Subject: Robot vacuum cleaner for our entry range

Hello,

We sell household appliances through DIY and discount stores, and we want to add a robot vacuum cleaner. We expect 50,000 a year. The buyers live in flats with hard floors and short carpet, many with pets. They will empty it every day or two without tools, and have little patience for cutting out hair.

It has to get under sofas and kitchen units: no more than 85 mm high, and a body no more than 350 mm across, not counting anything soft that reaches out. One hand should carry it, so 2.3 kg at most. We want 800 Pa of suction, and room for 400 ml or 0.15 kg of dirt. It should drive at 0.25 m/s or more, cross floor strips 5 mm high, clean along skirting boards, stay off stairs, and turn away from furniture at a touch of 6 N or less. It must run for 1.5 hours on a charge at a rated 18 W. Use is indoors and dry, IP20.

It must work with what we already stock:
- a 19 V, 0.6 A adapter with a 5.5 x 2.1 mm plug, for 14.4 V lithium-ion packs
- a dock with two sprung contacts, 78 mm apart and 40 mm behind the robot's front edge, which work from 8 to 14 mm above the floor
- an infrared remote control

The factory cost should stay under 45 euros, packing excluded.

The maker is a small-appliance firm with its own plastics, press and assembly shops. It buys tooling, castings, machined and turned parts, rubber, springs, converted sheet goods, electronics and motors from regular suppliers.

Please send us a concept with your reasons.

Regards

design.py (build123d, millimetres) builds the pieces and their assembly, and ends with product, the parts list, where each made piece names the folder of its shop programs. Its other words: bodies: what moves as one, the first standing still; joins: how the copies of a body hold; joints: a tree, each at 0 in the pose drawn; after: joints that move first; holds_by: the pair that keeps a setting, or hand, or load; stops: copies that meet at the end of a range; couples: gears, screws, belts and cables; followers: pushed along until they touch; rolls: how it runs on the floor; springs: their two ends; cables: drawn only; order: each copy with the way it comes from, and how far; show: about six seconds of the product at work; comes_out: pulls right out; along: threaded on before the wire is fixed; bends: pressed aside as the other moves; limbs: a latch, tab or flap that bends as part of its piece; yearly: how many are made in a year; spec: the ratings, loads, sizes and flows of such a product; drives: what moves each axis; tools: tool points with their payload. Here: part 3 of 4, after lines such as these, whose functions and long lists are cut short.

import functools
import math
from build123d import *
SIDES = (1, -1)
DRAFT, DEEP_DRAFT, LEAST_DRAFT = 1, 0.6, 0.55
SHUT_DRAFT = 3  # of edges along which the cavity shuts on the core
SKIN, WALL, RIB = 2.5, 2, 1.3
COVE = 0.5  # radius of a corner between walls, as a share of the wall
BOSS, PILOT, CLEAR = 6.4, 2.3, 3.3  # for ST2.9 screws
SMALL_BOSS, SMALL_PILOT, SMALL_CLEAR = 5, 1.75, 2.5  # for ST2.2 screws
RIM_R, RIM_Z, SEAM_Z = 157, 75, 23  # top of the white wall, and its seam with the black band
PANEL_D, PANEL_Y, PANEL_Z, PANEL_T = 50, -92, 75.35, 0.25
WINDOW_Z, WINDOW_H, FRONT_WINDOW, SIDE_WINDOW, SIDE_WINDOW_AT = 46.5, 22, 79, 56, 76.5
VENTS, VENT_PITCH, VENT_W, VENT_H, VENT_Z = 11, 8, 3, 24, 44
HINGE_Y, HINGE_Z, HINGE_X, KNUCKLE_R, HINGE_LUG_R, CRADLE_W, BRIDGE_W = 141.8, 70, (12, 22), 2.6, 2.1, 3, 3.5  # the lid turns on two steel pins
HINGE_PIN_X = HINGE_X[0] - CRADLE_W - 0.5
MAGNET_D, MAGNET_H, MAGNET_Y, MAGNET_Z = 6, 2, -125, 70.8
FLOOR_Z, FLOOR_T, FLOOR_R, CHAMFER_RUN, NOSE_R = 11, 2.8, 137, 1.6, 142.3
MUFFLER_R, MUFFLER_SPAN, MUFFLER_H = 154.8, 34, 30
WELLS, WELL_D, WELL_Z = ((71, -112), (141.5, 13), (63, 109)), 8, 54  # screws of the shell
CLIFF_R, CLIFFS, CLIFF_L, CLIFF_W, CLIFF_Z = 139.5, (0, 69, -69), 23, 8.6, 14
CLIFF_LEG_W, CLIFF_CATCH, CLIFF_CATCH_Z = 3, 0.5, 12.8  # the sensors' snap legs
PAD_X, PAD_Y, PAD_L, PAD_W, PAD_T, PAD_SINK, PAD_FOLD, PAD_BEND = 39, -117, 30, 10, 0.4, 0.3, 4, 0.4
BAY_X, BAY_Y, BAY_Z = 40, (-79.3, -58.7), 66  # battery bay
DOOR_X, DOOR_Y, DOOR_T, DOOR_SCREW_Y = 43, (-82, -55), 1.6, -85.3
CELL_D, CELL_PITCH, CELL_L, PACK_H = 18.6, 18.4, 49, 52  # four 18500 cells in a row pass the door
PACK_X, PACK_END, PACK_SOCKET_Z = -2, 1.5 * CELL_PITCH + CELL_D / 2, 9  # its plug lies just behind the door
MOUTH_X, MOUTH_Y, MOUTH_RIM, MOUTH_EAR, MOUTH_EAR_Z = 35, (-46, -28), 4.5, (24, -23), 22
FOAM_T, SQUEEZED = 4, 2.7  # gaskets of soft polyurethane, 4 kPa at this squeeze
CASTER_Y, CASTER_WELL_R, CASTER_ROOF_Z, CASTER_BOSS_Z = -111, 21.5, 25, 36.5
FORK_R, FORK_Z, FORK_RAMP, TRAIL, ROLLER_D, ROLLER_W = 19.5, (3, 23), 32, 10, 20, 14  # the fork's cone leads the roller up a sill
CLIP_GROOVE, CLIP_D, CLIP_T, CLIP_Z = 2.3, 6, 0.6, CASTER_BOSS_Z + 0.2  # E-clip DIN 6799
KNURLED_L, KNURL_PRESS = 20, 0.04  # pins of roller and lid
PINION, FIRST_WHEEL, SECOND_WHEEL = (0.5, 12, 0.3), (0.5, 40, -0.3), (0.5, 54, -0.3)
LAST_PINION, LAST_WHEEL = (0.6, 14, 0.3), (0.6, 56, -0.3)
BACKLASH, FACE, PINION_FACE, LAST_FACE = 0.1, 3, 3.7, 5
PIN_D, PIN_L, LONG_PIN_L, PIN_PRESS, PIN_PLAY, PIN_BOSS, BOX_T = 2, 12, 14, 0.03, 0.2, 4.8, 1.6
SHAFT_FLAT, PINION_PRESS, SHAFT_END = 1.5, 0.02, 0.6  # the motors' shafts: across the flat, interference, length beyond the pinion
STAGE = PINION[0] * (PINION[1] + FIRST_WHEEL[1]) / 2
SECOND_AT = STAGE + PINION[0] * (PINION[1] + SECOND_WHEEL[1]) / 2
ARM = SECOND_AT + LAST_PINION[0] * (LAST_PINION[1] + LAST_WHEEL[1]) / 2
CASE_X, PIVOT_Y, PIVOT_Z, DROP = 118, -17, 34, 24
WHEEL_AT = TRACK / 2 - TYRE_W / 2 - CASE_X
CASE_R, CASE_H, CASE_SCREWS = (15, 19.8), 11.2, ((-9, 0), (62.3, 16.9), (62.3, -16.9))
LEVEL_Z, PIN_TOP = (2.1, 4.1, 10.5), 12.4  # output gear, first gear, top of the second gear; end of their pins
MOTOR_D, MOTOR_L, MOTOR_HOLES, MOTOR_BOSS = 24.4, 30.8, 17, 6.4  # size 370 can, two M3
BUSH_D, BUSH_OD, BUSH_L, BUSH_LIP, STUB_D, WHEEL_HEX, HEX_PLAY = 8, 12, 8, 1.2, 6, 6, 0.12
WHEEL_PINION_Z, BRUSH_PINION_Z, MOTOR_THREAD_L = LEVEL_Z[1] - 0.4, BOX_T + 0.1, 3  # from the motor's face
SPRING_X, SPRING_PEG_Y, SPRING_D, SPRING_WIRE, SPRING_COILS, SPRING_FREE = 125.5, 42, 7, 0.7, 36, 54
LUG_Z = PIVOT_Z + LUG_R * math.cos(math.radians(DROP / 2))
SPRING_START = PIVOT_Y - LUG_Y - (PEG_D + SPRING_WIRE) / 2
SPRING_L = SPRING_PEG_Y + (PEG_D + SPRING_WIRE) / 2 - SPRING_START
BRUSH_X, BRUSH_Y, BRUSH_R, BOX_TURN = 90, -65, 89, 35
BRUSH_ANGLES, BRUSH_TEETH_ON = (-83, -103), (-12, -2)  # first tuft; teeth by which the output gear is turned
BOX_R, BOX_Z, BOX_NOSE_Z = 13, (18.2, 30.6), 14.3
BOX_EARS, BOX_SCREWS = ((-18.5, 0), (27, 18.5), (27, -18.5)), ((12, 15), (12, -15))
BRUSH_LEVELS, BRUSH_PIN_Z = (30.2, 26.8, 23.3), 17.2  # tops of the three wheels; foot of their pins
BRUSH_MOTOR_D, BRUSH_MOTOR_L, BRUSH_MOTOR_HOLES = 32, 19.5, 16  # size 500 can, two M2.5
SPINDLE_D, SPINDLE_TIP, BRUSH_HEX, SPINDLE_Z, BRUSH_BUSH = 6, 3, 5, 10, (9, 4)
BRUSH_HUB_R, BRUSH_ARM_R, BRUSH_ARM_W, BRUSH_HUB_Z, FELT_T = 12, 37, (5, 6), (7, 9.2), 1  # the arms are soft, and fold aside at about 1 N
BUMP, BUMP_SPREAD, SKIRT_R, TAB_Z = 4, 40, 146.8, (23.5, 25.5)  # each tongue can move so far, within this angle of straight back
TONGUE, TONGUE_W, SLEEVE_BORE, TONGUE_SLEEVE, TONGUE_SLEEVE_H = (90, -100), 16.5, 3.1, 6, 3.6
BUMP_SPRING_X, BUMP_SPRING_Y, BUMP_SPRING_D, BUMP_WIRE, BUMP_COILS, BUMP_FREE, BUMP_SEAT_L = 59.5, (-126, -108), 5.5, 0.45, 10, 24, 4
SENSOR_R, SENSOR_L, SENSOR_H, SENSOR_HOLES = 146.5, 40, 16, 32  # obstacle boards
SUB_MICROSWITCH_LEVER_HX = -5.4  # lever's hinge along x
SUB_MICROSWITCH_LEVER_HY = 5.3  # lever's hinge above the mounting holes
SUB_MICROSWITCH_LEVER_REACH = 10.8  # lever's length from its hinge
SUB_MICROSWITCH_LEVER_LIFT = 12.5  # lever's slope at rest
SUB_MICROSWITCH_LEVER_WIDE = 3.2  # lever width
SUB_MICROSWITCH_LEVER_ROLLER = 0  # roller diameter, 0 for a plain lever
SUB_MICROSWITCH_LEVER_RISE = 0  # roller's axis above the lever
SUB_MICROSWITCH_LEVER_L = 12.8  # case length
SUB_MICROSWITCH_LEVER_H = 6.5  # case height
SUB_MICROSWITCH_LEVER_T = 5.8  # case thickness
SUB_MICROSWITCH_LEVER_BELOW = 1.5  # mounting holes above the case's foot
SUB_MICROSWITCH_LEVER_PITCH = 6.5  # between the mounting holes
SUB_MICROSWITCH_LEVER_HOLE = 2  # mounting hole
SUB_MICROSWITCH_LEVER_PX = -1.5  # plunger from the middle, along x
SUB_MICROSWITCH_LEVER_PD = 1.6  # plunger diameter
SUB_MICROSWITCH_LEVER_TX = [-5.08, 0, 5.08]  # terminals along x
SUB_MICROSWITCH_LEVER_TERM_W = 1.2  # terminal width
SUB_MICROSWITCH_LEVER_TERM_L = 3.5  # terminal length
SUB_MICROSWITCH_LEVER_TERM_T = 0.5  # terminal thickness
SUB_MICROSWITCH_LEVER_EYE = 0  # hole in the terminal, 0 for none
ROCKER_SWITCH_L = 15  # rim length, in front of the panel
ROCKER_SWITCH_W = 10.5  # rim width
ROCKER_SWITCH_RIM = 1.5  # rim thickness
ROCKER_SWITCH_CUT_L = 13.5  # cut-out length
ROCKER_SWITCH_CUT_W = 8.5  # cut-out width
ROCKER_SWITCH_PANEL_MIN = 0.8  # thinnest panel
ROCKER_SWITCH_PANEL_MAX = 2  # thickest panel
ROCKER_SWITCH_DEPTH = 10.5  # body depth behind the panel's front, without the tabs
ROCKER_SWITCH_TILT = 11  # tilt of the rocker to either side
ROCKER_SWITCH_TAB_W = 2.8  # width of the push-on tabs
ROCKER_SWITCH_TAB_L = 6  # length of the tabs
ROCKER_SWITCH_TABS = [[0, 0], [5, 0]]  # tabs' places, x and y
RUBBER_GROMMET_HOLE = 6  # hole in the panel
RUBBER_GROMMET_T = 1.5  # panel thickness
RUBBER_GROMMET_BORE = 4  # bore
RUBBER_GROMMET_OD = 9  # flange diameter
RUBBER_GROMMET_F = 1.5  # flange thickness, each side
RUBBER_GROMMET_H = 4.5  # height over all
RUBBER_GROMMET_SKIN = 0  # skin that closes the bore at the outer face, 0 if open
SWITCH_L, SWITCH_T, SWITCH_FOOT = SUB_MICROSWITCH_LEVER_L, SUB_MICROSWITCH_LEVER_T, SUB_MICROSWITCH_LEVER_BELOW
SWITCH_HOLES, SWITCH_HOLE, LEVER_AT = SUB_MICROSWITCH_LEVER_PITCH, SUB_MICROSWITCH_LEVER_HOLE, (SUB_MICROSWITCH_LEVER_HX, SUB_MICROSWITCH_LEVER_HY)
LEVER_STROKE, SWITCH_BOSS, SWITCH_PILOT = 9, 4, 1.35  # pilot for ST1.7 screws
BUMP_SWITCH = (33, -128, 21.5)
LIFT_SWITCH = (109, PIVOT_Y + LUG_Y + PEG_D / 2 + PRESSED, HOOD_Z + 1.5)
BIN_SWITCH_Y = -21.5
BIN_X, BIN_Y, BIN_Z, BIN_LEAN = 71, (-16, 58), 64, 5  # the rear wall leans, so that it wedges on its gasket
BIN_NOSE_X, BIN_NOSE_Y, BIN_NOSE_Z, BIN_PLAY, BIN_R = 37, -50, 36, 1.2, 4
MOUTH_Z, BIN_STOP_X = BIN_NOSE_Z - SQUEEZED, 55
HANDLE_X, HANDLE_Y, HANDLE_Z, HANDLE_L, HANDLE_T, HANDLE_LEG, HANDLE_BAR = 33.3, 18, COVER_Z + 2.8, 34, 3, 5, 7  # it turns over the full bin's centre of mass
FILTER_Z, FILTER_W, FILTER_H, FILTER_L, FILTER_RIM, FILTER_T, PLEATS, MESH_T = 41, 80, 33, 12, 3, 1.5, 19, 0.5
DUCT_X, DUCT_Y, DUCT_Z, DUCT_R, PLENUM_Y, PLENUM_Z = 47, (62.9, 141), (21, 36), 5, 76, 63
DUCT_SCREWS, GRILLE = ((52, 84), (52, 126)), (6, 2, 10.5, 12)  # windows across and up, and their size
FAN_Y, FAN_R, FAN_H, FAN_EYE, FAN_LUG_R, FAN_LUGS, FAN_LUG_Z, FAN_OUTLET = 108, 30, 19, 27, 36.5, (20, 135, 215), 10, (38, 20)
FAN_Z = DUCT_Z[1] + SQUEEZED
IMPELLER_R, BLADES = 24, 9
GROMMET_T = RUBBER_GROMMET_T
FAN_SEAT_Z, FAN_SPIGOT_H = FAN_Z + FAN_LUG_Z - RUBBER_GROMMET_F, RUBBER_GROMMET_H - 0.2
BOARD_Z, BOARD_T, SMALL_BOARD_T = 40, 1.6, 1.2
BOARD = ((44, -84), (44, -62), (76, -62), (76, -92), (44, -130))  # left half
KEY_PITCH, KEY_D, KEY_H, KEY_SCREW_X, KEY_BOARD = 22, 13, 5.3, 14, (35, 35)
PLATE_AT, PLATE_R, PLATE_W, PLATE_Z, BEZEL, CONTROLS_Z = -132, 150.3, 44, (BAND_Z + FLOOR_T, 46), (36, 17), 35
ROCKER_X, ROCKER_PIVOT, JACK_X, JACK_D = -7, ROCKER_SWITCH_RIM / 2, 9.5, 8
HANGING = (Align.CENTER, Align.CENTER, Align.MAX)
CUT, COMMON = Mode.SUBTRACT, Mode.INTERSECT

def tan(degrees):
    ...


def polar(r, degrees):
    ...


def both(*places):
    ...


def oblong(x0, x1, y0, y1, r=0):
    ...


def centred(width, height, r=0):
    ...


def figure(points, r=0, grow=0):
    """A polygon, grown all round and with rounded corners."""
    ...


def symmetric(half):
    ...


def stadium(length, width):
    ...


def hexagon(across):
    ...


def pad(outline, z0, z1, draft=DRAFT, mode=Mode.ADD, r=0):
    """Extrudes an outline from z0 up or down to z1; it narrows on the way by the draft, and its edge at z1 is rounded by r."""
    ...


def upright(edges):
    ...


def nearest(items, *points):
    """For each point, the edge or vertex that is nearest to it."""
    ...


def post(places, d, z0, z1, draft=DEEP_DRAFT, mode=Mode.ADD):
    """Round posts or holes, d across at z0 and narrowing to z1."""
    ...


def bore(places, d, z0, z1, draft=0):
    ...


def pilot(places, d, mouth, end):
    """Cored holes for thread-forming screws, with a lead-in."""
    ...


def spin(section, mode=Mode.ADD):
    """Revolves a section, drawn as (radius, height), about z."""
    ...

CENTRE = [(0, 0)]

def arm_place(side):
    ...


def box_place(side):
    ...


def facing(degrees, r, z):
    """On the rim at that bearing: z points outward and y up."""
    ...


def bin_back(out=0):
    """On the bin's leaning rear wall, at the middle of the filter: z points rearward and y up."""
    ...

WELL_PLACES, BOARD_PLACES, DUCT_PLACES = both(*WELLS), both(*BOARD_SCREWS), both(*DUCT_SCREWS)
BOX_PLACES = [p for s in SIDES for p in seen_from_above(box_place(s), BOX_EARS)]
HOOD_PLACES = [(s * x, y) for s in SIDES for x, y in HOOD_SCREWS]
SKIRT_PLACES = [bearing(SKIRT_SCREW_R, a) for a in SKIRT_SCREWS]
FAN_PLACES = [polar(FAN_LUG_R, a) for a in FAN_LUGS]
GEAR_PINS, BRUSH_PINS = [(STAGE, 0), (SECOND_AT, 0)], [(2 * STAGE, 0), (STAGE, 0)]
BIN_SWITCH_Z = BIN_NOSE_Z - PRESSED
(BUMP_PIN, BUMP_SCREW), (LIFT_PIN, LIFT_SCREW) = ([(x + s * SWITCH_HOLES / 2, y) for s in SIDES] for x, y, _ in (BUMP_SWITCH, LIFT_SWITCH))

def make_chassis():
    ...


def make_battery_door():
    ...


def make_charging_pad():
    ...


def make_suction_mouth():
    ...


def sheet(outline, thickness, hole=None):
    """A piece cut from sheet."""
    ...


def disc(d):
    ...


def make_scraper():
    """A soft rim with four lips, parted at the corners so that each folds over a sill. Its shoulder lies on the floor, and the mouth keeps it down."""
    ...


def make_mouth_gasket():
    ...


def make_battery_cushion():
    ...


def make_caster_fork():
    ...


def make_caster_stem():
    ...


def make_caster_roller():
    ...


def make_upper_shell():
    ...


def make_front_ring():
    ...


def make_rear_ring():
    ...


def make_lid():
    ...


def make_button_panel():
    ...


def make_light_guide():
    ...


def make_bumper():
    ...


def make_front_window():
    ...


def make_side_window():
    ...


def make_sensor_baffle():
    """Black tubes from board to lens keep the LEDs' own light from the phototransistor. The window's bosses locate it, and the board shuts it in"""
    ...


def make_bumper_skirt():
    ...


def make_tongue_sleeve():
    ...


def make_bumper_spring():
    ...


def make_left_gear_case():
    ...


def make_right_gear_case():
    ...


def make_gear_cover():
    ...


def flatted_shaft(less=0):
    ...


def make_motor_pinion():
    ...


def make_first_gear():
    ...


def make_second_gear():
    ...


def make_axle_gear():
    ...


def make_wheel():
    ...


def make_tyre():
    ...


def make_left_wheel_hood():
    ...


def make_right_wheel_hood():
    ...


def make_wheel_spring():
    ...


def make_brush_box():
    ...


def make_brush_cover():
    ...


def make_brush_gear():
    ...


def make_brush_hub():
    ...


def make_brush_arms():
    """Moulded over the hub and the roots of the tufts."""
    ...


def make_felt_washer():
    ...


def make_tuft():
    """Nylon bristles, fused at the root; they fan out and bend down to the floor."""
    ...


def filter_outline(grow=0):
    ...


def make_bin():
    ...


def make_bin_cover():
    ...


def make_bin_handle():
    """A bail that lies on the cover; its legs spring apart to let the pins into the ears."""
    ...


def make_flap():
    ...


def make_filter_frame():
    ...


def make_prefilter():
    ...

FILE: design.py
def make_hepa_pack():
    width, height, depth, paper = FILTER_W - 2 * FILTER_T - 0.3, FILTER_H - 2 * FILTER_T - 0.3, FILTER_L - FILTER_T, 0.5
    folds = [((width - 2) * (k / (2 * PLEATS) - 0.5), (depth - 2) * (k % 2) + 0.1) for k in range(2 * PLEATS + 1)]
    with BuildPart() as pack:
        with BuildSketch(Plane.XZ):
            add(figure(folds + [(x, z + 3 * paper) for x, z in folds[::-1]]))
        extrude(amount=height / 2 - paper / 2, both=True)
        with BuildSketch():
            RectangleRounded(width, height, 0.8)
            Rectangle(width - 2.4, height - 2 * paper, mode=CUT)
        extrude(amount=depth)
    return pack.part


def make_filter_gasket():
    return sheet(filter_outline(FILTER_RIM), FOAM_T, filter_outline(-FILTER_T))


def duct_body(inset):
    """A flat duct under the fan, and a tall plenum behind the filter."""
    step, top = DUCT_Z[1] - inset, PLENUM_Z - inset
    with BuildPart() as body:
        pad(oblong(inset - DUCT_X, DUCT_X - inset, BIN_Y[1], DUCT_Y[1] - inset), DUCT_Z[0], top, DEEP_DRAFT)
        pad(oblong(-60, 60, PLENUM_Y - inset - 0.5, 160), PLENUM_Z + 1, step, DRAFT, CUT)
        with Locations(bin_back(FILTER_T + SQUEEZED + inset)):
            Box(200, 100, 30, align=HANGING, mode=CUT)
        fillet(nearest(body.edges(), (0, PLENUM_Y, step)), COVE * WALL + inset)
        fillet(upright(body.edges()).group_by(Axis.Y)[-1], DUCT_R - inset)
        ends = [(0, DUCT_Y[1], step), (0, PLENUM_Y - inset, top), (0, DUCT_Y[0] + 3 + inset, top)]
        sides = [(s * DUCT_X, y, z) for s in SIDES for y, z in ((DUCT_Y[0] + 2, FILTER_Z), (PLENUM_Y - 5, top))]
        fillet(nearest(body.edges(), *ends, *sides), (1 + COVE) * WALL - inset)
    return body.part


def grille(reach):
    columns, rows, width, height = GRILLE
    with BuildPart() as windows:
        with BuildSketch(facing(0, -PLENUM_Y + 5, FILTER_Z)):
            with GridLocations(width + WALL, height + WALL, columns, rows):
                RectangleRounded(width, height, 2)
        extrude(amount=reach)
    return windows.part


def make_fan_duct():
    low, top = DUCT_Z
    with BuildPart() as duct:
        add(duct_body(0))
        with Locations(*DUCT_PLACES):
            pad(centred(12, 7, 3), low, low + WALL, 0)
        add(duct_body(WALL), mode=CUT)
        with Locations((0, FAN_Y)):
            post(FAN_PLACES, BOSS + 0.4, top, FAN_SEAT_Z)
            post(FAN_PLACES, RUBBER_GROMMET_BORE + 0.4, FAN_SEAT_Z, FAN_SEAT_Z + FAN_SPIGOT_H)  # the screw tightens on this spigot, not on the rubber
            pilot(FAN_PLACES, SMALL_PILOT, FAN_SEAT_Z + FAN_SPIGOT_H, top + 2)
            bore(CENTRE, FAN_EYE, top - WALL, top)
        add(grille(20), mode=CUT)
        bore(DUCT_PLACES, SMALL_CLEAR, low, low + WALL)
    return duct.part


def make_fan_gasket():
    return sheet(disc(FAN_EYE + 12), FOAM_T, disc(FAN_EYE))


def make_exhaust_foam():
    with BuildPart() as foam:  # open-cell, 20 pores an inch; it starts on the x axis and curves up, as it lies in the shell
        with BuildSketch(Plane.YZ):
            add(oblong(-MUFFLER_H / 2, MUFFLER_H / 2, 0, FOAM_T))
        revolve(axis=Axis((0, 0, MUFFLER_R), (0, -1, 0)), revolution_arc=MUFFLER_SPAN)
    return foam.part


def make_switch_plate():
    low, high = (z - CONTROLS_Z for z in PLATE_Z)
    bezel = symmetric([(BEZEL[0] / 2 - y * tan(SHUT_DRAFT), y) for y in (-BEZEL[1] / 2, BEZEL[1] / 2)])  # its sides lean with the shell's notch
    with BuildPart() as plate:
        pad(oblong(-PLATE_W / 2, PLATE_W / 2, low, high, 1), -WALL, 0, 0)
        pad(figure(bezel, 1), 0, 5.7)
        pad(figure(bezel, 0.6, -1.3), 5.7, 0, DRAFT, CUT)
        pad(Pos(ROCKER_X, 0) * centred(ROCKER_SWITCH_CUT_L + 0.2, ROCKER_SWITCH_CUT_W), -WALL, 0, 0, CUT)
        bore([(JACK_X, 0)], JACK_D + 0.2, -WALL, 0)
    return plate.part


# Circuit boards, bare

def board(outline, holes, d, thickness):
    with BuildPart() as laminate:
        extrude(outline, thickness)
        bore(holes, d, 0, thickness)
    return laminate.part


def make_main_board():
    return board(figure(symmetric(BOARD), 1.5), BOARD_PLACES, 3.2, BOARD_T)


def make_button_board():
    return board(centred(*KEY_BOARD, 9), both((KEY_SCREW_X, 0)), 2.4, SMALL_BOARD_T)


def make_obstacle_board():
    return board(centred(SENSOR_L, SENSOR_H, 3), both((SENSOR_HOLES / 2, 0)), 2.4, SMALL_BOARD_T)


# Bought parts

def screw(d, length, head_d, head_h, pointed=True):
    """A pan head screw with a cross recess."""
    tip = [(0.1 * d, -length), (d / 2, 0.8 * d - length)] if pointed else [(0.38 * d, -length), (d / 2, 0.12 * d - length)]
    with BuildPart() as part:
        spin(figure([(0, -length), *tip, (d / 2, 0), (head_d / 2, 0), (head_d / 2, 0.55 * head_h), (0.32 * head_d, head_h), (0, head_h)]))
        with PolarLocations(0, 2, 0, 180):
            pad(centred(0.5 * head_d, 0.12 * head_d), head_h, 0.5 * head_h, 0, CUT)
    return part.part


def make_cover_screw():
    with BuildPart() as part:  # countersunk, 2.2 x 8
        spin(figure([(0, -8), (0.2, -8), (1.1, -6.2), (1.1, -1.1), (2.2, 0), (0, 0)]))
        with PolarLocations(0, 2, 0, 180):
            pad(centred(2.2, 0.5), 0, -0.8, 0, CUT)
    return part.part


def make_fan_screw():
    with BuildPart() as part:  # 2.2 x 8, with its captive washer
        add(screw(2.2, 8.8, 4.2, 1.8).moved(Pos(0, 0, 0.8)))
        post(CENTRE, 8, 0, 0.8, 0)
    return part.part


def make_knurled_pin():
    with BuildPart() as pin:
        add(tube(0, PIN_D, KNURLED_L, 0.2))
        pad(figure([polar(PIN_D / 2 + (0.02, -0.08)[k % 2], 15 * k) for k in range(24)]), KNURLED_L / 2 - 2, KNURLED_L / 2 + 2, 0)  # straight knurl
    return pin.part


def make_caster_clip():
    return sheet(disc(CLIP_D), CLIP_T, disc(CLIP_GROOVE) + figure([(0, -0.97), (CLIP_D, -1.2), (CLIP_D, 1.2), (0, 0.97)]))


def tube(bore_d, d, length, edge=0):
    with BuildPart() as part:
        post(CENTRE, d, 0, length, 0)
        if edge:
            chamfer(part.edges().filter_by(GeomType.CIRCLE), edge)
        if bore_d:
            bore(CENTRE, bore_d, 0, length)
    return part.part


def motor_can(d, length, holes, thread):
    """The front face lies on z = 0, the shaft points to +z."""
    with BuildPart() as can:
        post(CENTRE, d, 0, 3 - length, 0)
        fillet(can.edges().group_by(Axis.Z)[-1], 0.8)
        post(CENTRE, d - 1, 3 - length, -length, 0)
        post(CENTRE, MOTOR_BOSS, 1.5, -length - 1.2, 0)
        with Locations(*both((d / 3, 0))):
            pad(centred(0.4, 2.4), -length, -length - 1.6, 0)
        bore(CENTRE, PIN_D + 0.06, 2, -length - 2)
        bore([(0, s * holes / 2) for s in SIDES], thread, 0, -MOTOR_THREAD_L)
    return can.part


def make_encoder_board():
    back = -MOTOR_L - 1.6
    with BuildPart() as encoder:
        post(CENTRE, MOTOR_D - 0.6, back, back - SMALL_BOARD_T, 0)
        pad(oblong(-7, 7, 7, 12), back - SMALL_BOARD_T, back - 6, 0)  # JST PH socket, 6 poles
        with Locations(*[Rot(0, 0, a) for a in (-45, -135)]):
            pad(oblong(7, 8.5, -2, 2), back - SMALL_BOARD_T, back - 4.5, 0)  # Hall sensors
        bore(CENTRE, 4, back, back - SMALL_BOARD_T)
    return encoder.part


def motor_rotor(length, seat, magnet=0):
    """The pinion sits against the end of the flat."""
    with BuildPart() as rotor:
        post(CENTRE, PIN_D, seat, -length, 0)
        pad(flatted_shaft(), seat, seat + PINION_FACE + SHAFT_END, 0)
        if magnet:
            post(CENTRE, magnet, -length, 2.5 - length, 0)
    return rotor.part


def make_fan_case():
    outlet_x, outlet_w = FAN_OUTLET
    with BuildPart() as case:
        for inset, mode in ((0, Mode.ADD), (1.5, CUT)):
            with BuildSketch(Plane.XY.offset(inset)):
                with BuildLine():  # the volute widens toward the outlet
                    r = FAN_R - inset
                    Spline(*[polar(r - 3 * (1 - k / 8), -30 + 37.5 * k) for k in range(9)])
                    Polyline((0, -r), (outlet_x + inset, -r), (outlet_x + inset, outlet_w - FAN_R - inset), (15, outlet_w - FAN_R - inset), polar(r - 3, -30))
                make_face()
                Circle(r - 3.2)
            extrude(amount=FAN_H - 2 * inset, mode=mode)
        with BuildPart():
            with Locations(*[Rot(0, 0, a) for a in FAN_LUGS]):
                pad(oblong(FAN_R - 6, FAN_LUG_R + 5, -5, 5, 4), FAN_LUG_Z, FAN_LUG_Z + GROMMET_T, 0)
            bore(CENTRE, 2 * FAN_R - 7, 0, FAN_H)
        spin(figure([(0, FAN_H), (20, FAN_H), (19.5, FAN_H + 5), (18, FAN_H + 6.5), (0, FAN_H + 6.5)]))  # motor and driver
        bore(FAN_PLACES, RUBBER_GROMMET_HOLE, FAN_LUG_Z, FAN_LUG_Z + GROMMET_T)
        bore(CENTRE, FAN_EYE - 1, 0, 2)
        bore(CENTRE, 3.06, FAN_H - 2, FAN_H + 5)
    return case.part


def make_impeller():
    low, high = 3, FAN_H - 5
    with BuildPart() as impeller:
        spin(figure([(0, low + 3), (3, low + 3.5), (9, high - 1), (IMPELLER_R, high - 1), (IMPELLER_R, high), (8, high), (8, FAN_H - 1.8), (1.5, FAN_H - 1.8),
                     (1.5, FAN_H + 4.8), (0, FAN_H + 4.8)]))
        spin(oblong(FAN_EYE / 2 - 0.5, IMPELLER_R, low, low + 1))
        with BuildSketch(Plane.XY.offset(low + 1)):
            with PolarLocations(0, BLADES):
                SlotArc(Edge.make_three_point_arc(polar(11, 0), polar(17, -22), polar(IMPELLER_R - 0.6, -52)), 0.9)
        extrude(amount=high - low - 2)
    return impeller.part


def make_battery():
    cells = PACK_H - CELL_L
    with BuildPart() as pack:
        pad(stadium(2 * PACK_END - 1, CELL_D - 1), 0, cells, 0)  # protection board
        post([((k - 1.5) * CELL_PITCH, 0) for k in range(4)], CELL_D, cells, PACK_H, 0)
        pad(centred(3 * CELL_D, CELL_D - 5), cells, PACK_H, 0)  # shrink sleeve
        pad(oblong(PACK_END - 2, PACK_END + 4.3, -4, 4), cells - 1, PACK_SOCKET_Z, 0)  # JST PH socket, 3 poles
    return pack.part


def make_cliff_sensor():
    edge, catch, root = CLIFF_L / 2 - 0.6, CLIFF_CATCH_Z - 0.05, CLIFF_Z + 9
    leg = [(edge - 1.1, root), (edge - 1.1, FLOOR_Z + 0.6), (edge - 0.2, FLOOR_Z + 0.6), (edge + 0.1 + CLIFF_CATCH, catch - 0.2), (edge + 0.1 + CLIFF_CATCH, catch), (edge, catch), (edge, root)]
    with BuildPart() as sensor:
        pad(centred(CLIFF_L, CLIFF_W, 1.5), CLIFF_Z + 12, CLIFF_Z, DEEP_DRAFT)
        with Locations(*both((edge, 0))):
            pad(centred(4.2, CLIFF_LEG_W + 1), CLIFF_Z, root, 0, CUT)
        for s in SIDES:
            extrude((Plane.XZ * figure([(s * x, z) for x, z in leg])).faces(), CLIFF_LEG_W / 2, both=True)
        pad(centred(10, 4.5), CLIFF_Z + 12, CLIFF_Z + 15, 0)  # JST PH socket, 4 poles
    return sensor.part


def make_cliff_lens():
    with BuildPart() as lens:
        pad(stadium(CLIFF_L - 1.3, CLIFF_W - 1.3), CLIFF_Z, FLOOR_Z + 0.5, 0)
        with Locations(*both((CLIFF_L / 2 - 0.6, 0))):
            pad(centred(4.2, CLIFF_LEG_W + 1), FLOOR_Z, CLIFF_Z, 0, CUT)
    return lens.part

def make_sub_microswitch_lever_case():
    top = SUB_MICROSWITCH_LEVER_H - SUB_MICROSWITCH_LEVER_BELOW
    with BuildPart() as case:
        with Locations((0, top - SUB_MICROSWITCH_LEVER_H / 2, SUB_MICROSWITCH_LEVER_T / 2)):
            Box(SUB_MICROSWITCH_LEVER_L, SUB_MICROSWITCH_LEVER_H, SUB_MICROSWITCH_LEVER_T)
        chamfer(case.edges().filter_by(Axis.Z), 0.4)
        with Locations((-SUB_MICROSWITCH_LEVER_PITCH / 2, 0, SUB_MICROSWITCH_LEVER_T / 2), (SUB_MICROSWITCH_LEVER_PITCH / 2, 0, SUB_MICROSWITCH_LEVER_T / 2)):
            Cylinder(SUB_MICROSWITCH_LEVER_HOLE / 2, SUB_MICROSWITCH_LEVER_T, mode=Mode.SUBTRACT)
        with Locations((SUB_MICROSWITCH_LEVER_PX, top - 1.4, SUB_MICROSWITCH_LEVER_T / 2)):
            Box(SUB_MICROSWITCH_LEVER_PD + 0.9, 2.8, SUB_MICROSWITCH_LEVER_PD + 0.1, mode=Mode.SUBTRACT)  # the plunger's guide
        with Locations((SUB_MICROSWITCH_LEVER_HX, SUB_MICROSWITCH_LEVER_HY, SUB_MICROSWITCH_LEVER_T / 2)):
            Cylinder(0.65, SUB_MICROSWITCH_LEVER_WIDE + 0.2, mode=Mode.SUBTRACT)  # groove for the lever's hinge
        with BuildSketch(Plane.XY.offset(SUB_MICROSWITCH_LEVER_T - 1.2)):
            with Locations((0, top - SUB_MICROSWITCH_LEVER_H / 2)):
                Rectangle(SUB_MICROSWITCH_LEVER_L, SUB_MICROSWITCH_LEVER_H)
                Rectangle(SUB_MICROSWITCH_LEVER_L - 0.4, SUB_MICROSWITCH_LEVER_H - 0.4, mode=Mode.SUBTRACT)
        extrude(amount=0.15, mode=Mode.SUBTRACT)  # joint of case and cover
    return case.part


def make_sub_microswitch_lever_lever():
    under = (SUB_MICROSWITCH_LEVER_PX - SUB_MICROSWITCH_LEVER_HX) * math.tan(math.radians(SUB_MICROSWITCH_LEVER_LIFT)) + SUB_MICROSWITCH_LEVER_HY  # the lever's height over the plunger
    foot = SUB_MICROSWITCH_LEVER_H - SUB_MICROSWITCH_LEVER_BELOW - 1
    with BuildPart() as lever:
        with Locations(Location((SUB_MICROSWITCH_LEVER_HX, SUB_MICROSWITCH_LEVER_HY, SUB_MICROSWITCH_LEVER_T / 2), (0, 0, SUB_MICROSWITCH_LEVER_LIFT))):
            Cylinder(0.6, SUB_MICROSWITCH_LEVER_WIDE)  # rolled end, the hinge
            with Locations((SUB_MICROSWITCH_LEVER_REACH / 2, 0, 0)):
                Box(SUB_MICROSWITCH_LEVER_REACH, 0.3, SUB_MICROSWITCH_LEVER_WIDE)
            if SUB_MICROSWITCH_LEVER_ROLLER:
                with Locations((SUB_MICROSWITCH_LEVER_REACH, SUB_MICROSWITCH_LEVER_RISE / 2 + 0.3, SUB_MICROSWITCH_LEVER_WIDE / 2 - 0.15), (SUB_MICROSWITCH_LEVER_REACH, SUB_MICROSWITCH_LEVER_RISE / 2 + 0.3, 0.15 - SUB_MICROSWITCH_LEVER_WIDE / 2)):
                    Box(2, SUB_MICROSWITCH_LEVER_RISE + 0.9, 0.3)  # ears
                with Locations((SUB_MICROSWITCH_LEVER_REACH, SUB_MICROSWITCH_LEVER_RISE, 0)):
                    Cylinder(SUB_MICROSWITCH_LEVER_ROLLER / 2, SUB_MICROSWITCH_LEVER_WIDE - 0.6)
                    Cylinder(0.6, SUB_MICROSWITCH_LEVER_WIDE + 0.4)
        with Locations(Location((SUB_MICROSWITCH_LEVER_PX, (under - 0.1 + foot) / 2, SUB_MICROSWITCH_LEVER_T / 2), (90, 0, 0))):
            Cylinder(SUB_MICROSWITCH_LEVER_PD / 2, under - 0.1 - foot)  # the plunger, which follows the lever
    return lever.part


def make_sub_microswitch_lever_terminals():
    with BuildPart() as tabs:
        with Locations(*[(x, -SUB_MICROSWITCH_LEVER_BELOW - SUB_MICROSWITCH_LEVER_TERM_L / 2, SUB_MICROSWITCH_LEVER_T / 2) for x in SUB_MICROSWITCH_LEVER_TX]):
            Box(SUB_MICROSWITCH_LEVER_TERM_T, SUB_MICROSWITCH_LEVER_TERM_L, SUB_MICROSWITCH_LEVER_TERM_W)
        if SUB_MICROSWITCH_LEVER_EYE:
            with Locations(*[Location((x, -SUB_MICROSWITCH_LEVER_BELOW - SUB_MICROSWITCH_LEVER_TERM_L + 2.2, SUB_MICROSWITCH_LEVER_T / 2), (0, 90, 0)) for x in SUB_MICROSWITCH_LEVER_TX]):
                Cylinder(SUB_MICROSWITCH_LEVER_EYE / 2, 2, mode=Mode.SUBTRACT)
    return tabs.part


def make_rocker_switch_housing():
    with BuildPart() as housing:
        with Locations((0, 0, ROCKER_SWITCH_RIM / 2)):
            Box(ROCKER_SWITCH_L, ROCKER_SWITCH_W, ROCKER_SWITCH_RIM)
        fillet(housing.edges().filter_by(Axis.Z), 1)
        chamfer(housing.faces().sort_by(Axis.Z)[-1].edges(), 0.5)
        with Locations((0, 0, -ROCKER_SWITCH_DEPTH / 2)):
            Box(ROCKER_SWITCH_CUT_L - 0.3, ROCKER_SWITCH_CUT_W - 0.3, ROCKER_SWITCH_DEPTH)
        with BuildSketch(Plane.XZ):  # snap wedges at both ends; their slopes take every panel thickness
            end = ROCKER_SWITCH_CUT_L / 2 - 0.2
            Polygon((end, -ROCKER_SWITCH_PANEL_MIN), (end + 0.75, -ROCKER_SWITCH_PANEL_MAX - 0.4), (end, -ROCKER_SWITCH_DEPTH * 0.65), align=None)
            mirror(about=Plane.YZ)
        extrude(amount=ROCKER_SWITCH_CUT_W * 0.22, both=True)
        with Locations((0, 0, -2.5 - ROCKER_SWITCH_L / 10)):  # well for the rocker
            Box(ROCKER_SWITCH_CUT_L - 2.3, ROCKER_SWITCH_CUT_W - 1.7, ROCKER_SWITCH_L, align=(Align.CENTER, Align.CENTER, Align.MIN), mode=Mode.SUBTRACT)
        with Locations(Location((0, 0, ROCKER_SWITCH_RIM / 2), (90, 0, 0))):
            Cylinder(0.65, ROCKER_SWITCH_CUT_W - 0.8, mode=Mode.SUBTRACT)  # the rocker's pivots snap in here
        with Locations(*[(x, y, -ROCKER_SWITCH_DEPTH - ROCKER_SWITCH_TAB_L / 2) for x, y in ROCKER_SWITCH_TABS]):
            Box(0.8, ROCKER_SWITCH_TAB_W, ROCKER_SWITCH_TAB_L)
        with Locations(*[Location((x, y, -ROCKER_SWITCH_DEPTH - ROCKER_SWITCH_TAB_L * 0.6), (0, 90, 0)) for x, y in ROCKER_SWITCH_TABS]):
            Cylinder(ROCKER_SWITCH_TAB_W / 7, 2, mode=Mode.SUBTRACT)
    return housing.part


def make_rocker_switch_rocker():
    r, slope = ROCKER_SWITCH_CUT_L / 2 - 1.3, math.tan(math.radians(ROCKER_SWITCH_TILT))
    top = ROCKER_SWITCH_RIM / 2 + 0.3  # height of the V's bottom above the pivot
    with BuildPart() as level:
        with BuildSketch(Plane.XZ):
            Circle(r)
            Polygon((0, top), (r, top + r * slope), (r, -2), (-r, -2), (-r, top + r * slope), align=None, mode=Mode.INTERSECT)
        extrude(amount=ROCKER_SWITCH_CUT_W / 2 - 1, both=True)
        with Locations(Location((0, 0, 0), (90, 0, 0))):
            Cylinder(0.6, ROCKER_SWITCH_CUT_W - 0.9)
        with BuildSketch(Plane(Location((0.55 * r, 0, top + 0.55 * r * slope), (0, -ROCKER_SWITCH_TILT, 0)))):
            Rectangle(r * 0.4, 0.6)  # I: on
        extrude(amount=-0.2, mode=Mode.SUBTRACT)
        with BuildSketch(Plane(Location((-0.55 * r, 0, top + 0.55 * r * slope), (0, ROCKER_SWITCH_TILT, 0)))):
            Circle(r * 0.2)  # O: off
            Circle(r * 0.2 - 0.5, mode=Mode.SUBTRACT)
        extrude(amount=-0.2, mode=Mode.SUBTRACT)
    with BuildPart() as rocker:
        with Locations(Location((0, 0, ROCKER_SWITCH_RIM / 2), (0, -ROCKER_SWITCH_TILT, 0))):
            add(level.part)
    return rocker.part


def make_rubber_grommet_grommet():
    with BuildPart() as grommet:
        with Locations((0, 0, RUBBER_GROMMET_F / 2), (0, 0, -RUBBER_GROMMET_T - RUBBER_GROMMET_F / 2)):
            Cylinder(RUBBER_GROMMET_OD / 2, RUBBER_GROMMET_F)
        fillet(grommet.edges(), 0.4 * RUBBER_GROMMET_F)
        with Locations((0, 0, -RUBBER_GROMMET_T / 2)):
            Cylinder(RUBBER_GROMMET_HOLE / 2, RUBBER_GROMMET_T)  # the groove that the panel sits in
        with Locations((0, 0, RUBBER_GROMMET_F - RUBBER_GROMMET_SKIN)):
            Cylinder(RUBBER_GROMMET_BORE / 2, RUBBER_GROMMET_H - RUBBER_GROMMET_SKIN, align=(Align.CENTER, Align.CENTER, Align.MAX), mode=Mode.SUBTRACT)
        rims = grommet.edges().filter_by(GeomType.CIRCLE).filter_by(lambda e: abs(e.radius - RUBBER_GROMMET_BORE / 2) < 0.01).sort_by(Axis.Z)
        fillet(rims[:1] if RUBBER_GROMMET_SKIN else rims, 0.2 * RUBBER_GROMMET_F)
    return grommet.part


def make_jack():
    with BuildPart() as jack:  # for a 5.5 x 2.1 barrel plug
        spin(figure([(0, -13), (3.25, -13), (3.25, -8), (JACK_D / 2, -8), (JACK_D / 2, 0), (5, 0), (5, 2), (2.85, 2), (2.85, -7), (1, -7), (1, 1), (0, 1)]))
    return jack.part


def make_jack_nut():
    with BuildPart() as nut:
        pad(hexagon(10), 0, 2, 0)
        bore(CENTRE, JACK_D, 0, 2)
    return nut.part


# Places of what the modules carry

ARMS, BOXES = [arm_place(s) for s in SIDES], [box_place(s) for s in SIDES]
OVER = Rot(180, 0, 0)
WHEEL_MOTORS = [arm * Rot(0, 0, 90 - s * 90) for arm, s in zip(ARMS, SIDES)]
# The right brush motor is turned half round, which swaps its terminals: the two brushes sweep toward each other.
BRUSH_MOTORS = [box * Pos(3 * STAGE, 0, BOX_Z[1] + BOX_T) * OVER * Rot(0, 0, 90 - s * 90) for box, s in zip(BOXES, SIDES)]
BRUSHES = [Location((s * BRUSH_X, BRUSH_Y, 0), (0, 0, a)) for s, a in zip(SIDES, BRUSH_ANGLES)]
WINDOWS = [facing(a, SENSOR_R, WINDOW_Z) for a in (0, SIDE_WINDOW_AT, -SIDE_WINDOW_AT)]
CLIFF_PLACES = [Rot(0, 0, a) * Pos(0, -CLIFF_R) for a in CLIFFS]
PLATE = facing(PLATE_AT, PLATE_R, CONTROLS_Z)
FAN, CASTER = Pos(0, FAN_Y, FAN_Z), Pos(0, CASTER_Y)
KEY_BOARD_Z = PANEL_Z - KEY_H - SMALL_BOARD_T
PACK = Pos(PACK_X, sum(BAY_Y) / 2, FLOOR_Z + DOOR_T)
SWITCHES = {  # place, and whether its lever stands pressed
    "left bump": (Pos(BUMP_SWITCH[0], BUMP_SWITCH[1], BUMP_SWITCH[2] + SWITCH_T / 2), True),
    "right bump": (Pos(-BUMP_SWITCH[0], BUMP_SWITCH[1], BUMP_SWITCH[2] + SWITCH_T / 2) * Rot(0, 180, 0), True),
    "left lift": (Pos(LIFT_SWITCH[0], LIFT_SWITCH[1], LIFT_SWITCH[2] + SWITCH_T / 2) * OVER, False),
    "right lift": (Pos(-LIFT_SWITCH[0], LIFT_SWITCH[1], LIFT_SWITCH[2] + SWITCH_T / 2) * Rot(0, 0, 180), False),
    "bin": (Location((0, BIN_SWITCH_Y, BIN_SWITCH_Z), (90, 0, 0)), True)}


def at(place, x=0, y=0, z=0):
    return [round(v, 3) for v in (place * Pos(x, y, z)).position]


def way(place, x=0, y=0, z=1):
    return [round(a - b, 3) for a, b in zip(at(place, x, y, z), at(place))]


if __name__ == "__main__":
    large, small, short, slim = screw(2.9, 9.5, 5.5, 2.4), screw(2.2, 6.5, 4.2, 1.8), screw(2.2, 6, 4.2, 1.8), screw(1.7, 9.5, 3.2, 1.4)
    m3, m25, cover_screw, fan_screw = screw(3, 4, 5.6, 2.4, False), screw(2.5, 4, 5, 2.1, False), make_cover_screw(), make_fan_screw()
    gear_pin, long_pin, magnet = tube(0, PIN_D, PIN_L, 0.2), tube(0, PIN_D, LONG_PIN_L, 0.2), tube(0, MAGNET_D, MAGNET_H, 0.2)
    bush, brush_bush = tube(BUSH_D, BUSH_OD, BUSH_L, 0.3), tube(SPINDLE_D, *BRUSH_BUSH, 0.3)
    wheel_motor, encoder, wheel_rotor = motor_can(MOTOR_D, MOTOR_L, MOTOR_HOLES, 3), make_encoder_board(), motor_rotor(MOTOR_L + 6.5, WHEEL_PINION_Z, 13)
    brush_motor, brush_rotor = motor_can(BRUSH_MOTOR_D, BRUSH_MOTOR_L, BRUSH_MOTOR_HOLES, 2.5), motor_rotor(BRUSH_MOTOR_L + 1, BRUSH_PINION_Z)
    pinion, first_gear, second_gear, axle_gear, brush_gear = make_motor_pinion(), make_first_gear(), make_second_gear(), make_axle_gear(), make_brush_gear()
    gear_cover, wheel, tyre, wheel_spring = make_gear_cover(), make_wheel(), make_tyre(), make_wheel_spring()
    brush_box, brush_cover, brush_hub, brush_arms, tuft, felt = make_brush_box(), make_brush_cover(), make_brush_hub(), make_brush_arms(), make_tuft(), make_felt_washer()
    knurled_pin, baffle = make_knurled_pin(), make_sensor_baffle()
    side_window, obstacle_board, sleeve, bumper_spring = make_side_window(), make_obstacle_board(), make_tongue_sleeve(), make_bumper_spring()
    charging_pad, cliff_sensor, cliff_lens, grommet = make_charging_pad(), make_cliff_sensor(), make_cliff_lens(), make_rubber_grommet_grommet()
    microswitch, lever, terminals = make_sub_microswitch_lever_case(), make_sub_microswitch_lever_lever(), make_sub_microswitch_lever_terminals()
    assembly = Compound(children=[
        make_chassis(),  # Chassis-1
        make_upper_shell(),  # Upper shell-1
        make_rear_ring(),  # Rear ring-1
        make_lid(),  # Lid-1
        *[Location((s * HINGE_PIN_X, HINGE_Y, HINGE_Z), (0, s * 90, 0)) * knurled_pin for s in SIDES],  # Hinge pin
        *[Pos(0, MAGNET_Y, z) * magnet for z in (MAGNET_Z - MAGNET_H - 0.2, MAGNET_Z)],  # Magnet
        Pos(0, PANEL_Y, PANEL_Z) * make_button_panel(),  # Button panel-1
        Pos(0, PANEL_Y, PANEL_Z - WALL) * make_light_guide(),  # Light guide-1
        Pos(0, PANEL_Y, KEY_BOARD_Z) * make_button_board(),  # Button board-1
        *[Pos(s * KEY_SCREW_X, PANEL_Y, KEY_BOARD_Z) * OVER * short for s in SIDES],  # Button board screw
        *[Pos(x, y, WELL_Z - WALL) * OVER * large for x, y in WELL_PLACES],  # Shell screw
        make_bumper(),  # Bumper-1
        make_front_ring(),  # Front ring-1
        make_bumper_skirt(),  # Bumper skirt-1
        *[Pos(x, y, SEAM_Z - WALL) * OVER * small for x, y in SKIRT_PLACES],  # Skirt screw
        WINDOWS[0] * make_front_window(),  # Front window-1
        *[place * side_window for place in WINDOWS[1:]],  # Side window
        *[place * baffle for place in WINDOWS],  # Sensor baffle
        *[place * Pos(0, 0, -SMALL_BOARD_T) * obstacle_board for place in WINDOWS],  # Obstacle board
        *[place * Pos(s * SENSOR_HOLES / 2, 0, -SMALL_BOARD_T) * OVER * small for place in WINDOWS for s in SIDES],  # Obstacle board screw
        *[Pos(x, y, TAB_Z[0]) * sleeve for x, y in both(TONGUE)],  # Tongue sleeve
        *[Pos(x, y, TAB_Z[0] + TONGUE_SLEEVE_H) * large for x, y in both(TONGUE)],  # Tongue screw
        *[Location((s * BUMP_SPRING_X, BUMP_SPRING_Y[1], sum(TAB_Z) / 2), (90, 0, 0)) * bumper_spring for s in SIDES],  # Bumper spring
        ARMS[0] * make_left_gear_case(),  # Left gear case-1
        ARMS[1] * make_right_gear_case(),  # Right gear case-1
        *[arm * gear_cover for arm in ARMS],  # Gear cover
        *[arm * Pos(x, y, CASE_H + BOX_T) * cover_screw for arm in ARMS for x, y in CASE_SCREWS],  # Gear cover screw
        *[place * wheel_motor for place in WHEEL_MOTORS],  # Wheel motor
        *[place * encoder for place in WHEEL_MOTORS],  # Wheel encoder
        *[arm * wheel_rotor for arm in ARMS],  # Wheel rotor
        *[arm * Pos(0, s * MOTOR_HOLES / 2, BOX_T) * m3 for arm in ARMS for s in SIDES],  # Wheel motor screw
        *[arm * Pos(0, 0, WHEEL_PINION_Z) * pinion for arm in ARMS],  # Motor pinion
        *[place * Pos(0, 0, BRUSH_PINION_Z) * pinion for place in BRUSH_MOTORS],  # Motor pinion
        *[arm * Pos(STAGE, 0, PIN_TOP - PIN_L) * gear_pin for arm in ARMS],  # Gear pin
        *[arm * Pos(SECOND_AT, 0, PIN_TOP - LONG_PIN_L) * long_pin for arm in ARMS],  # Long gear pin
        *[arm * Pos(STAGE, 0, LEVEL_Z[1]) * first_gear for arm in ARMS],  # First gear
        *[box * Pos(x, y, z) * OVER * first_gear for box in BOXES for (x, y), z in zip(BRUSH_PINS, BRUSH_LEVELS)],  # First gear
        *[arm * Pos(SECOND_AT, 0, LEVEL_Z[2]) * OVER * second_gear for arm in ARMS],  # Second gear
        *[arm * Pos(ARM, 0) * axle_gear for arm in ARMS],  # Axle gear
        *[arm * Pos(ARM, 0, BOX_T - BUSH_L) * bush for arm in ARMS],  # Axle bush
        *[arm * Pos(ARM, 0, WHEEL_AT) * wheel for arm in ARMS],  # Wheel
        *[arm * Pos(ARM, 0, WHEEL_AT) * tyre for arm in ARMS],  # Tyre
        *[arm * Pos(ARM, 0, WHEEL_AT) * OVER * large for arm in ARMS],  # Wheel screw
        make_left_wheel_hood(),  # Left wheel hood-1
        make_right_wheel_hood(),  # Right wheel hood-1
        *[Pos(x, y, PIVOT_Z + WALL) * large for x, y in HOOD_PLACES],  # Hood screw
        *[Location(Plane((s * SPRING_X, SPRING_START, LUG_Z), x_dir=(0, 0, 1), z_dir=(0, 1, 0))) * wheel_spring for s in SIDES],  # Wheel spring
        *[box * brush_box for box in BOXES],  # Brush box
        *[box * brush_cover for box in BOXES],  # Brush cover
        *[box * Pos(x, y, BOX_Z[1] + BOX_T) * small for box in BOXES for x, y in BOX_SCREWS],  # Brush cover screw
        *[Pos(x, y, BOX_Z[1] + BOX_T) * large for x, y in BOX_PLACES],  # Brush box screw
        *[place * brush_motor for place in BRUSH_MOTORS],  # Brush motor
        *[place * brush_rotor for place in BRUSH_MOTORS],  # Brush rotor
        *[place * Pos(0, s * BRUSH_MOTOR_HOLES / 2, BOX_T) * m25 for place in BRUSH_MOTORS for s in SIDES],  # Brush motor screw
        *[box * Pos(x, y, BRUSH_PIN_Z) * long_pin for box in BOXES for x, y in BRUSH_PINS],  # Long gear pin
        *[box * Pos(0, 0, BOX_NOSE_Z) * brush_bush for box in BOXES],  # Spindle bush
        *[box * Rot(0, 0, k * 360 / FIRST_WHEEL[1]) * brush_gear for box, k in zip(BOXES, BRUSH_TEETH_ON)],  # Brush gear
        *[place * brush_hub for place in BRUSHES],  # Brush hub
        *[place * brush_arms for place in BRUSHES],  # Brush arms
        *[place * Rot(0, 0, a) * tuft for place in BRUSHES for a in (0, 120, 240)],  # Tuft
        *[place * Pos(0, 0, BOX_NOSE_Z - FELT_T) * felt for place in BRUSHES],  # Felt washer
        *[place * Pos(0, 0, SPINDLE_Z - 1.2) * OVER * small for place in BRUSHES],  # Brush screw
        CASTER * make_caster_fork(),  # Caster fork-1
        CASTER * Location((0, TRAIL, ROLLER_D / 2), (0, 90, 0)) * make_caster_roller(),  # Caster roller-1
        CASTER * Location((-KNURLED_L / 2, TRAIL, ROLLER_D / 2), (0, 90, 0)) * knurled_pin,  # Caster axle-1
        CASTER * make_caster_stem(),  # Caster stem-1
        CASTER * Pos(0, 0, CLIP_Z) * make_caster_clip(),  # Caster clip-1
        make_suction_mouth(),  # Suction mouth-1
        *[Pos(x, y, MOUTH_EAR_Z + WALL) * large for x, y in both(MOUTH_EAR)],  # Mouth screw
        make_scraper(),  # Scraper-1
        Pos(0, 0, MOUTH_Z) * make_mouth_gasket(),  # Mouth gasket-1
        make_bin(),  # Bin-1
        make_bin_cover(),  # Bin cover-1
        Pos(0, HANDLE_Y, HANDLE_Z) * make_bin_handle(),  # Bin handle-1
        Pos(0, 0, BIN_NOSE_Z + WALL) * make_flap(),  # Flap-1
        bin_back() * make_filter_frame(),  # Filter frame-1
        bin_back(FILTER_T - FILTER_L) * make_hepa_pack(),  # HEPA filter-1
        bin_back(-FILTER_L - MESH_T) * make_prefilter(),  # Prefilter mesh-1
        bin_back(FILTER_T + SQUEEZED - FOAM_T) * make_filter_gasket(),  # Filter gasket-1
        make_fan_duct(),  # Fan duct-1
        *[Pos(x, y, DUCT_Z[0] + WALL) * small for x, y in DUCT_PLACES],  # Duct screw
        Pos(0, FAN_Y, DUCT_Z[1]) * make_fan_gasket(),  # Fan gasket-1
        FAN * make_fan_case(),  # Fan case-1
        FAN * make_impeller(),  # Impeller-1
        *[FAN * Pos(x, y, FAN_LUG_Z + GROMMET_T) * grommet for x, y in FAN_PLACES],  # Grommet
        *[Pos(x, FAN_Y + y, FAN_SEAT_Z + FAN_SPIGOT_H) * fan_screw for x, y in FAN_PLACES],  # Fan screw
        facing(180 + MUFFLER_SPAN / 2, MUFFLER_R, VENT_Z) * Rot(0, 180, 0) * make_exhaust_foam(),  # Exhaust foam-1
        Pos(0, 0, BOARD_Z) * make_main_board(),  # Main board-1
        *[Pos(x, y, BOARD_Z + BOARD_T) * large for x, y in BOARD_PLACES],  # Main board screw
        PACK * make_battery(),  # Battery-1
        PACK * Pos(0, 0, PACK_H) * make_battery_cushion(),  # Battery cushion-1
        make_battery_door(),  # Battery door-1
        Pos(0, DOOR_SCREW_Y, FLOOR_Z) * OVER * small,  # Door screw-1
        *[Pos(s * PAD_X, PAD_Y, FLOOR_Z + PAD_SINK - PAD_T) * charging_pad for s in SIDES],  # Charging pad
        *[place * cliff_sensor for place in CLIFF_PLACES],  # Cliff sensor
        *[place * cliff_lens for place in CLIFF_PLACES],  # Cliff lens
        *[place * Pos(0, 0, -SWITCH_T / 2) * microswitch for place, _ in SWITCHES.values()],  # Microswitch
        *[place * Pos(0, 0, -SWITCH_T / 2) * terminals for place, _ in SWITCHES.values()],  # Switch terminals
        *[place * Location((*LEVER_AT, -SWITCH_T / 2), (0, 0, -pressed * LEVER_STROKE)) * Pos(*LEVER_AT).inverse() * lever for place, pressed in SWITCHES.values()],  # Switch lever
        *[Pos(x, y, seat[2] + SWITCH_T) * slim for hole, seat in ((BUMP_SCREW, BUMP_SWITCH), (LIFT_SCREW, LIFT_SWITCH)) for x, y in both(hole)],  # Switch screw
        PLATE * make_switch_plate(),  # Switch plate-1
        PLATE * Pos(ROCKER_X, 0) * make_rocker_switch_housing(),  # Main switch-1
        PLATE * Location((ROCKER_X, 0, ROCKER_PIVOT), (0, 2 * ROCKER_SWITCH_TILT, 0)) * Pos(0, 0, -ROCKER_PIVOT) * make_rocker_switch_rocker(),  # Rocker-1
        PLATE * Pos(JACK_X, 0) * make_jack(),  # Charging jack-1
        PLATE * Pos(JACK_X, 0, -WALL - 2) * make_jack_nut(),  # Jack nut-1
    ])


# The product

UP, DOWN, FORE, AFT = [0, 0, 1], [0, 0, -1], [0, -1, 0], [0, 1, 0]
BLACK, WHITE, BLUE, NATURAL = "#17181a plastic", "#e9e8ec plastic", "#2a5f9e plastic", "#f2efe4 plastic"
POWER = ("black", "red")
WHEEL_MOTOR = "brushed DC motor 370, 12 V, 5600 rpm, 2.5 mN m, with flatted shaft and Hall encoder"
BRUSH_MOTOR = "brushed DC motor 500, 12 V, 5600 rpm, 1.2 mN m, with flatted shaft"
BLOWER = "brushless fan motor with centrifugal blower, 14.4 V 12 W, 14000 rpm, 800 Pa, with driver and two ball bearings"
MICROSWITCH = "subminiature microswitch with lever, 13 x 6, 3 A, PCB"
ROCKER_SWITCH = "rectangular rocker switch 15 x 10.5, cut-out 13.5 x 8.5, 1-pole, 3 A"
KNURLED_PIN = "knurled pin 2 x 20, straight knurl in the middle"
CLIFF_SENSOR = "infrared cliff sensor module 3.3 V, with window and snap legs"


def made(name, material, finish, **more):
    return {name: {"folder": name.lower().replace(" ", "_"), "material": material, "finish": finish, **more}}


def bought(name, sold_as, material, finish, grams, **more):
    return {name: {"bought": sold_as, "material": material, "finish": finish, "grams": grams, **more}}


def standard(sold_as, *names):
    return {name: {"bought": sold_as} for name in names}


def tapped(d, pitch, apart):
    return [{"male": False, "d": d, "pitch": pitch, "from": [0, s * apart / 2, 0], "to": [0, s * apart / 2, -MOTOR_THREAD_L]} for s in SIDES]


def copies(name, count, group=1):
    """The copies of one module: the first so many, or the next so many."""
    return [f"{name}-{(group - 1) * count + k + 1}" for k in range(count)]


def switch_unit(n):
    return [f"{part}-{n}" for part in ("Microswitch", "Switch terminals", "Switch lever")]


def put(what, source=None, travel=40, **more):
    return {"put": [what] if isinstance(what, str) else what, **({"from": source, "travel": travel} if source else {}), **more}


def hinge(name, on, place, axis, **more):
    return {"name": name, "type": "hinge", "on": on, "moves": name, "at": place, "axis": axis, **more}


def mesh(follows, drive, follower, driver, follower_gear, driver_gear):
    return {"follows": follows, "drive": drive, "ratio": -driver_gear[1] / follower_gear[1], "between": [follower, driver]}


def wheel_module(n, hand, side):
    """One drive wheel: motor, three spur stages (60:1), sprung arm and hood."""
    arm, case, hood, out, inward = ARMS[n - 1], f"{hand.title()} gear case-1", f"{hand.title()} wheel hood-1", [side, 0, 0], [-side, 0, 0]
    motor, pins = [f"Wheel motor-{n}", f"Wheel encoder-{n}"], [f"Gear pin-{n}", f"Long gear pin-{n}"]
    return {
        "bodies": {f"{hand} arm": [case, f"Gear cover-{n}", f"Axle bush-{n}", *motor, *pins, *copies("Gear cover screw", 3, n), *copies("Wheel motor screw", 2, n)],
                   f"{hand} wheel": [f"Axle gear-{n}", f"Wheel-{n}", f"Tyre-{n}", f"Wheel screw-{n}"], f"{hand} second gear": [f"Second gear-{n}"],
                   f"{hand} first gear": [f"First gear-{n}"], f"{hand} wheel rotor": [f"Wheel rotor-{n}", f"Motor pinion-{n}"]},
        "joins": [[a, b, "press"] for a, b in [(f"Axle bush-{n}", case), (f"Motor pinion-{n}", f"Wheel rotor-{n}"), (f"Tyre-{n}", f"Wheel-{n}"), *[(pin, case) for pin in pins]]],
        "joints": [hinge(f"{hand} arm", "frame", at(arm), [-1, 0, 0], range=[0, DROP], lifted=True),
                   *[hinge(f"{hand} {name}", f"{hand} arm", at(arm, x, 0, 4), [1, 0, 0]) for name, x in (("wheel", ARM), ("second gear", SECOND_AT), ("first gear", STAGE), ("wheel rotor", 0))]],
        "stops": [{"joint": f"{hand} arm", "at": end, "between": [case, hood]} for end in (0, DROP)],
        "couples": [mesh(f"{hand} second gear", f"{hand} wheel", f"Second gear-{n}", f"Axle gear-{n}", LAST_PINION, LAST_WHEEL),
                    mesh(f"{hand} first gear", f"{hand} second gear", f"First gear-{n}", f"Second gear-{n}", PINION, SECOND_WHEEL),
                    mesh(f"{hand} wheel rotor", f"{hand} first gear", f"Motor pinion-{n}", f"First gear-{n}", PINION, FIRST_WHEEL)],
        "drives": [{"joint": f"{hand} wheel", "by": [motor[0], f"Wheel rotor-{n}"], "rated": 0.1, "peak": 0.3, "speed": 530, "brake": False}],
        "springs": [{"copy": f"Wheel spring-{n}", "from": [f"{hand} arm", [side * SPRING_X, SPRING_START, LUG_Z]], "to": ["frame", [side * SPRING_X, SPRING_START + SPRING_L, LUG_Z]]}],
        "order": [{"group": f"{hand} tyre", "steps": [put(f"Wheel-{n}"), put(f"Tyre-{n}", out, 25)]},
                  {"group": f"{hand} drive", "steps": [
                      put(case), put(f"Axle bush-{n}", out, 20), put(pins, out, 15), put([*motor, f"Wheel rotor-{n}"], inward, 45),
                      put(copies("Wheel motor screw", 2, n), out, 20), put(f"Motor pinion-{n}", out, 12), put([f"First gear-{n}", f"Axle gear-{n}"], out, 35),
                      put(f"Second gear-{n}", out, 15), put(f"Gear cover-{n}", out, 12), put(copies("Gear cover screw", 3, n), out, 12),
                      put(f"@{hand} tyre", inward, 22), put(f"Wheel screw-{n}", inward, 12)]},
                  put(f"@{hand} drive", UP, 75), put(hood, UP), put(copies("Hood screw", 3, n), UP), put(f"Wheel spring-{n}", out, 12)]}

def brush_module(n, hand, side):
    """One side brush: motor and three equal spur stages (37:1)."""
    box, pins, (fast, slow), tufts = BOXES[n - 1], copies("Long gear pin", 2, n + 1), copies("First gear", 2, n + 1), copies("Tuft", 3, n)
    pinion, rotor, bush, hub, arms = f"Motor pinion-{n + 2}", f"Brush rotor-{n}", f"Spindle bush-{n}", f"Brush hub-{n}", f"Brush arms-{n}"
    return {
        "bodies": {f"{hand} brush": [f"Brush gear-{n}", hub, arms, f"Felt washer-{n}", f"Brush screw-{n}", *tufts],
                   f"{hand} slow gear": [slow], f"{hand} fast gear": [fast], f"{hand} brush rotor": [rotor, pinion]},
        "joins": [[pinion, rotor, "press"], *[[part, f"Brush box-{n}", "press"] for part in (*pins, bush)], *[[arms, insert, "overmould"] for insert in (hub, *tufts)]],
        "bends": [[one, "Scraper-1"] for one in tufts],  # the bristles bend past the mouth's lips
        "joints": [hinge(f"{hand} {name}", "frame", at(box, k * STAGE, 0, BRUSH_LEVELS[1]), UP) for k, name in enumerate(("brush", "slow gear", "fast gear", "brush rotor"))],
        "couples": [mesh(f"{hand} slow gear", f"{hand} brush", slow, f"Brush gear-{n}", PINION, FIRST_WHEEL),
                    mesh(f"{hand} fast gear", f"{hand} slow gear", fast, slow, PINION, FIRST_WHEEL),
                    mesh(f"{hand} brush rotor", f"{hand} fast gear", pinion, fast, PINION, FIRST_WHEEL)],
        "drives": [{"joint": f"{hand} brush", "by": [f"Brush motor-{n}", rotor], "rated": 0.03, "peak": 0.08, "speed": 850, "brake": False}],
        "order": [{"group": f"{hand} brush motor", "steps": [put(f"Brush cover-{n}"), put([f"Brush motor-{n}", rotor], UP, 15),
                                                             put(copies("Brush motor screw", 2, n), DOWN, 12), put(pinion, DOWN, 12)]},
                  {"group": f"{hand} brush drive", "steps": [put(f"Brush box-{n}"), put(bush, DOWN, 8), put(pins, UP, 18), put(f"Brush gear-{n}", UP, 28), put(slow, UP, 18),
                                                             put(fast, UP, 15), put(f"@{hand} brush motor", UP, 12), put(copies("Brush cover screw", 2, n), UP, 25)]},
                  put(f"@{hand} brush drive", UP, 70), put(copies("Brush box screw", 3, n), UP, 45),
                  {"group": f"{hand} brush", "steps": [put(hub), put(tufts, UP, 12), put(arms, UP, 12)]},  # in the mould
                  put(f"Felt washer-{n}", DOWN, 10), put(f"@{hand} brush", DOWN, 12), put(f"Brush screw-{n}", DOWN, 10)]}


MODULES = [module(n, hand, side) for module in (wheel_module, brush_module) for n, hand, side in ((1, "left", 1), (2, "right", -1))]


def of_modules(key):
    return [entry for module in MODULES for entry in module.get(key, [])]
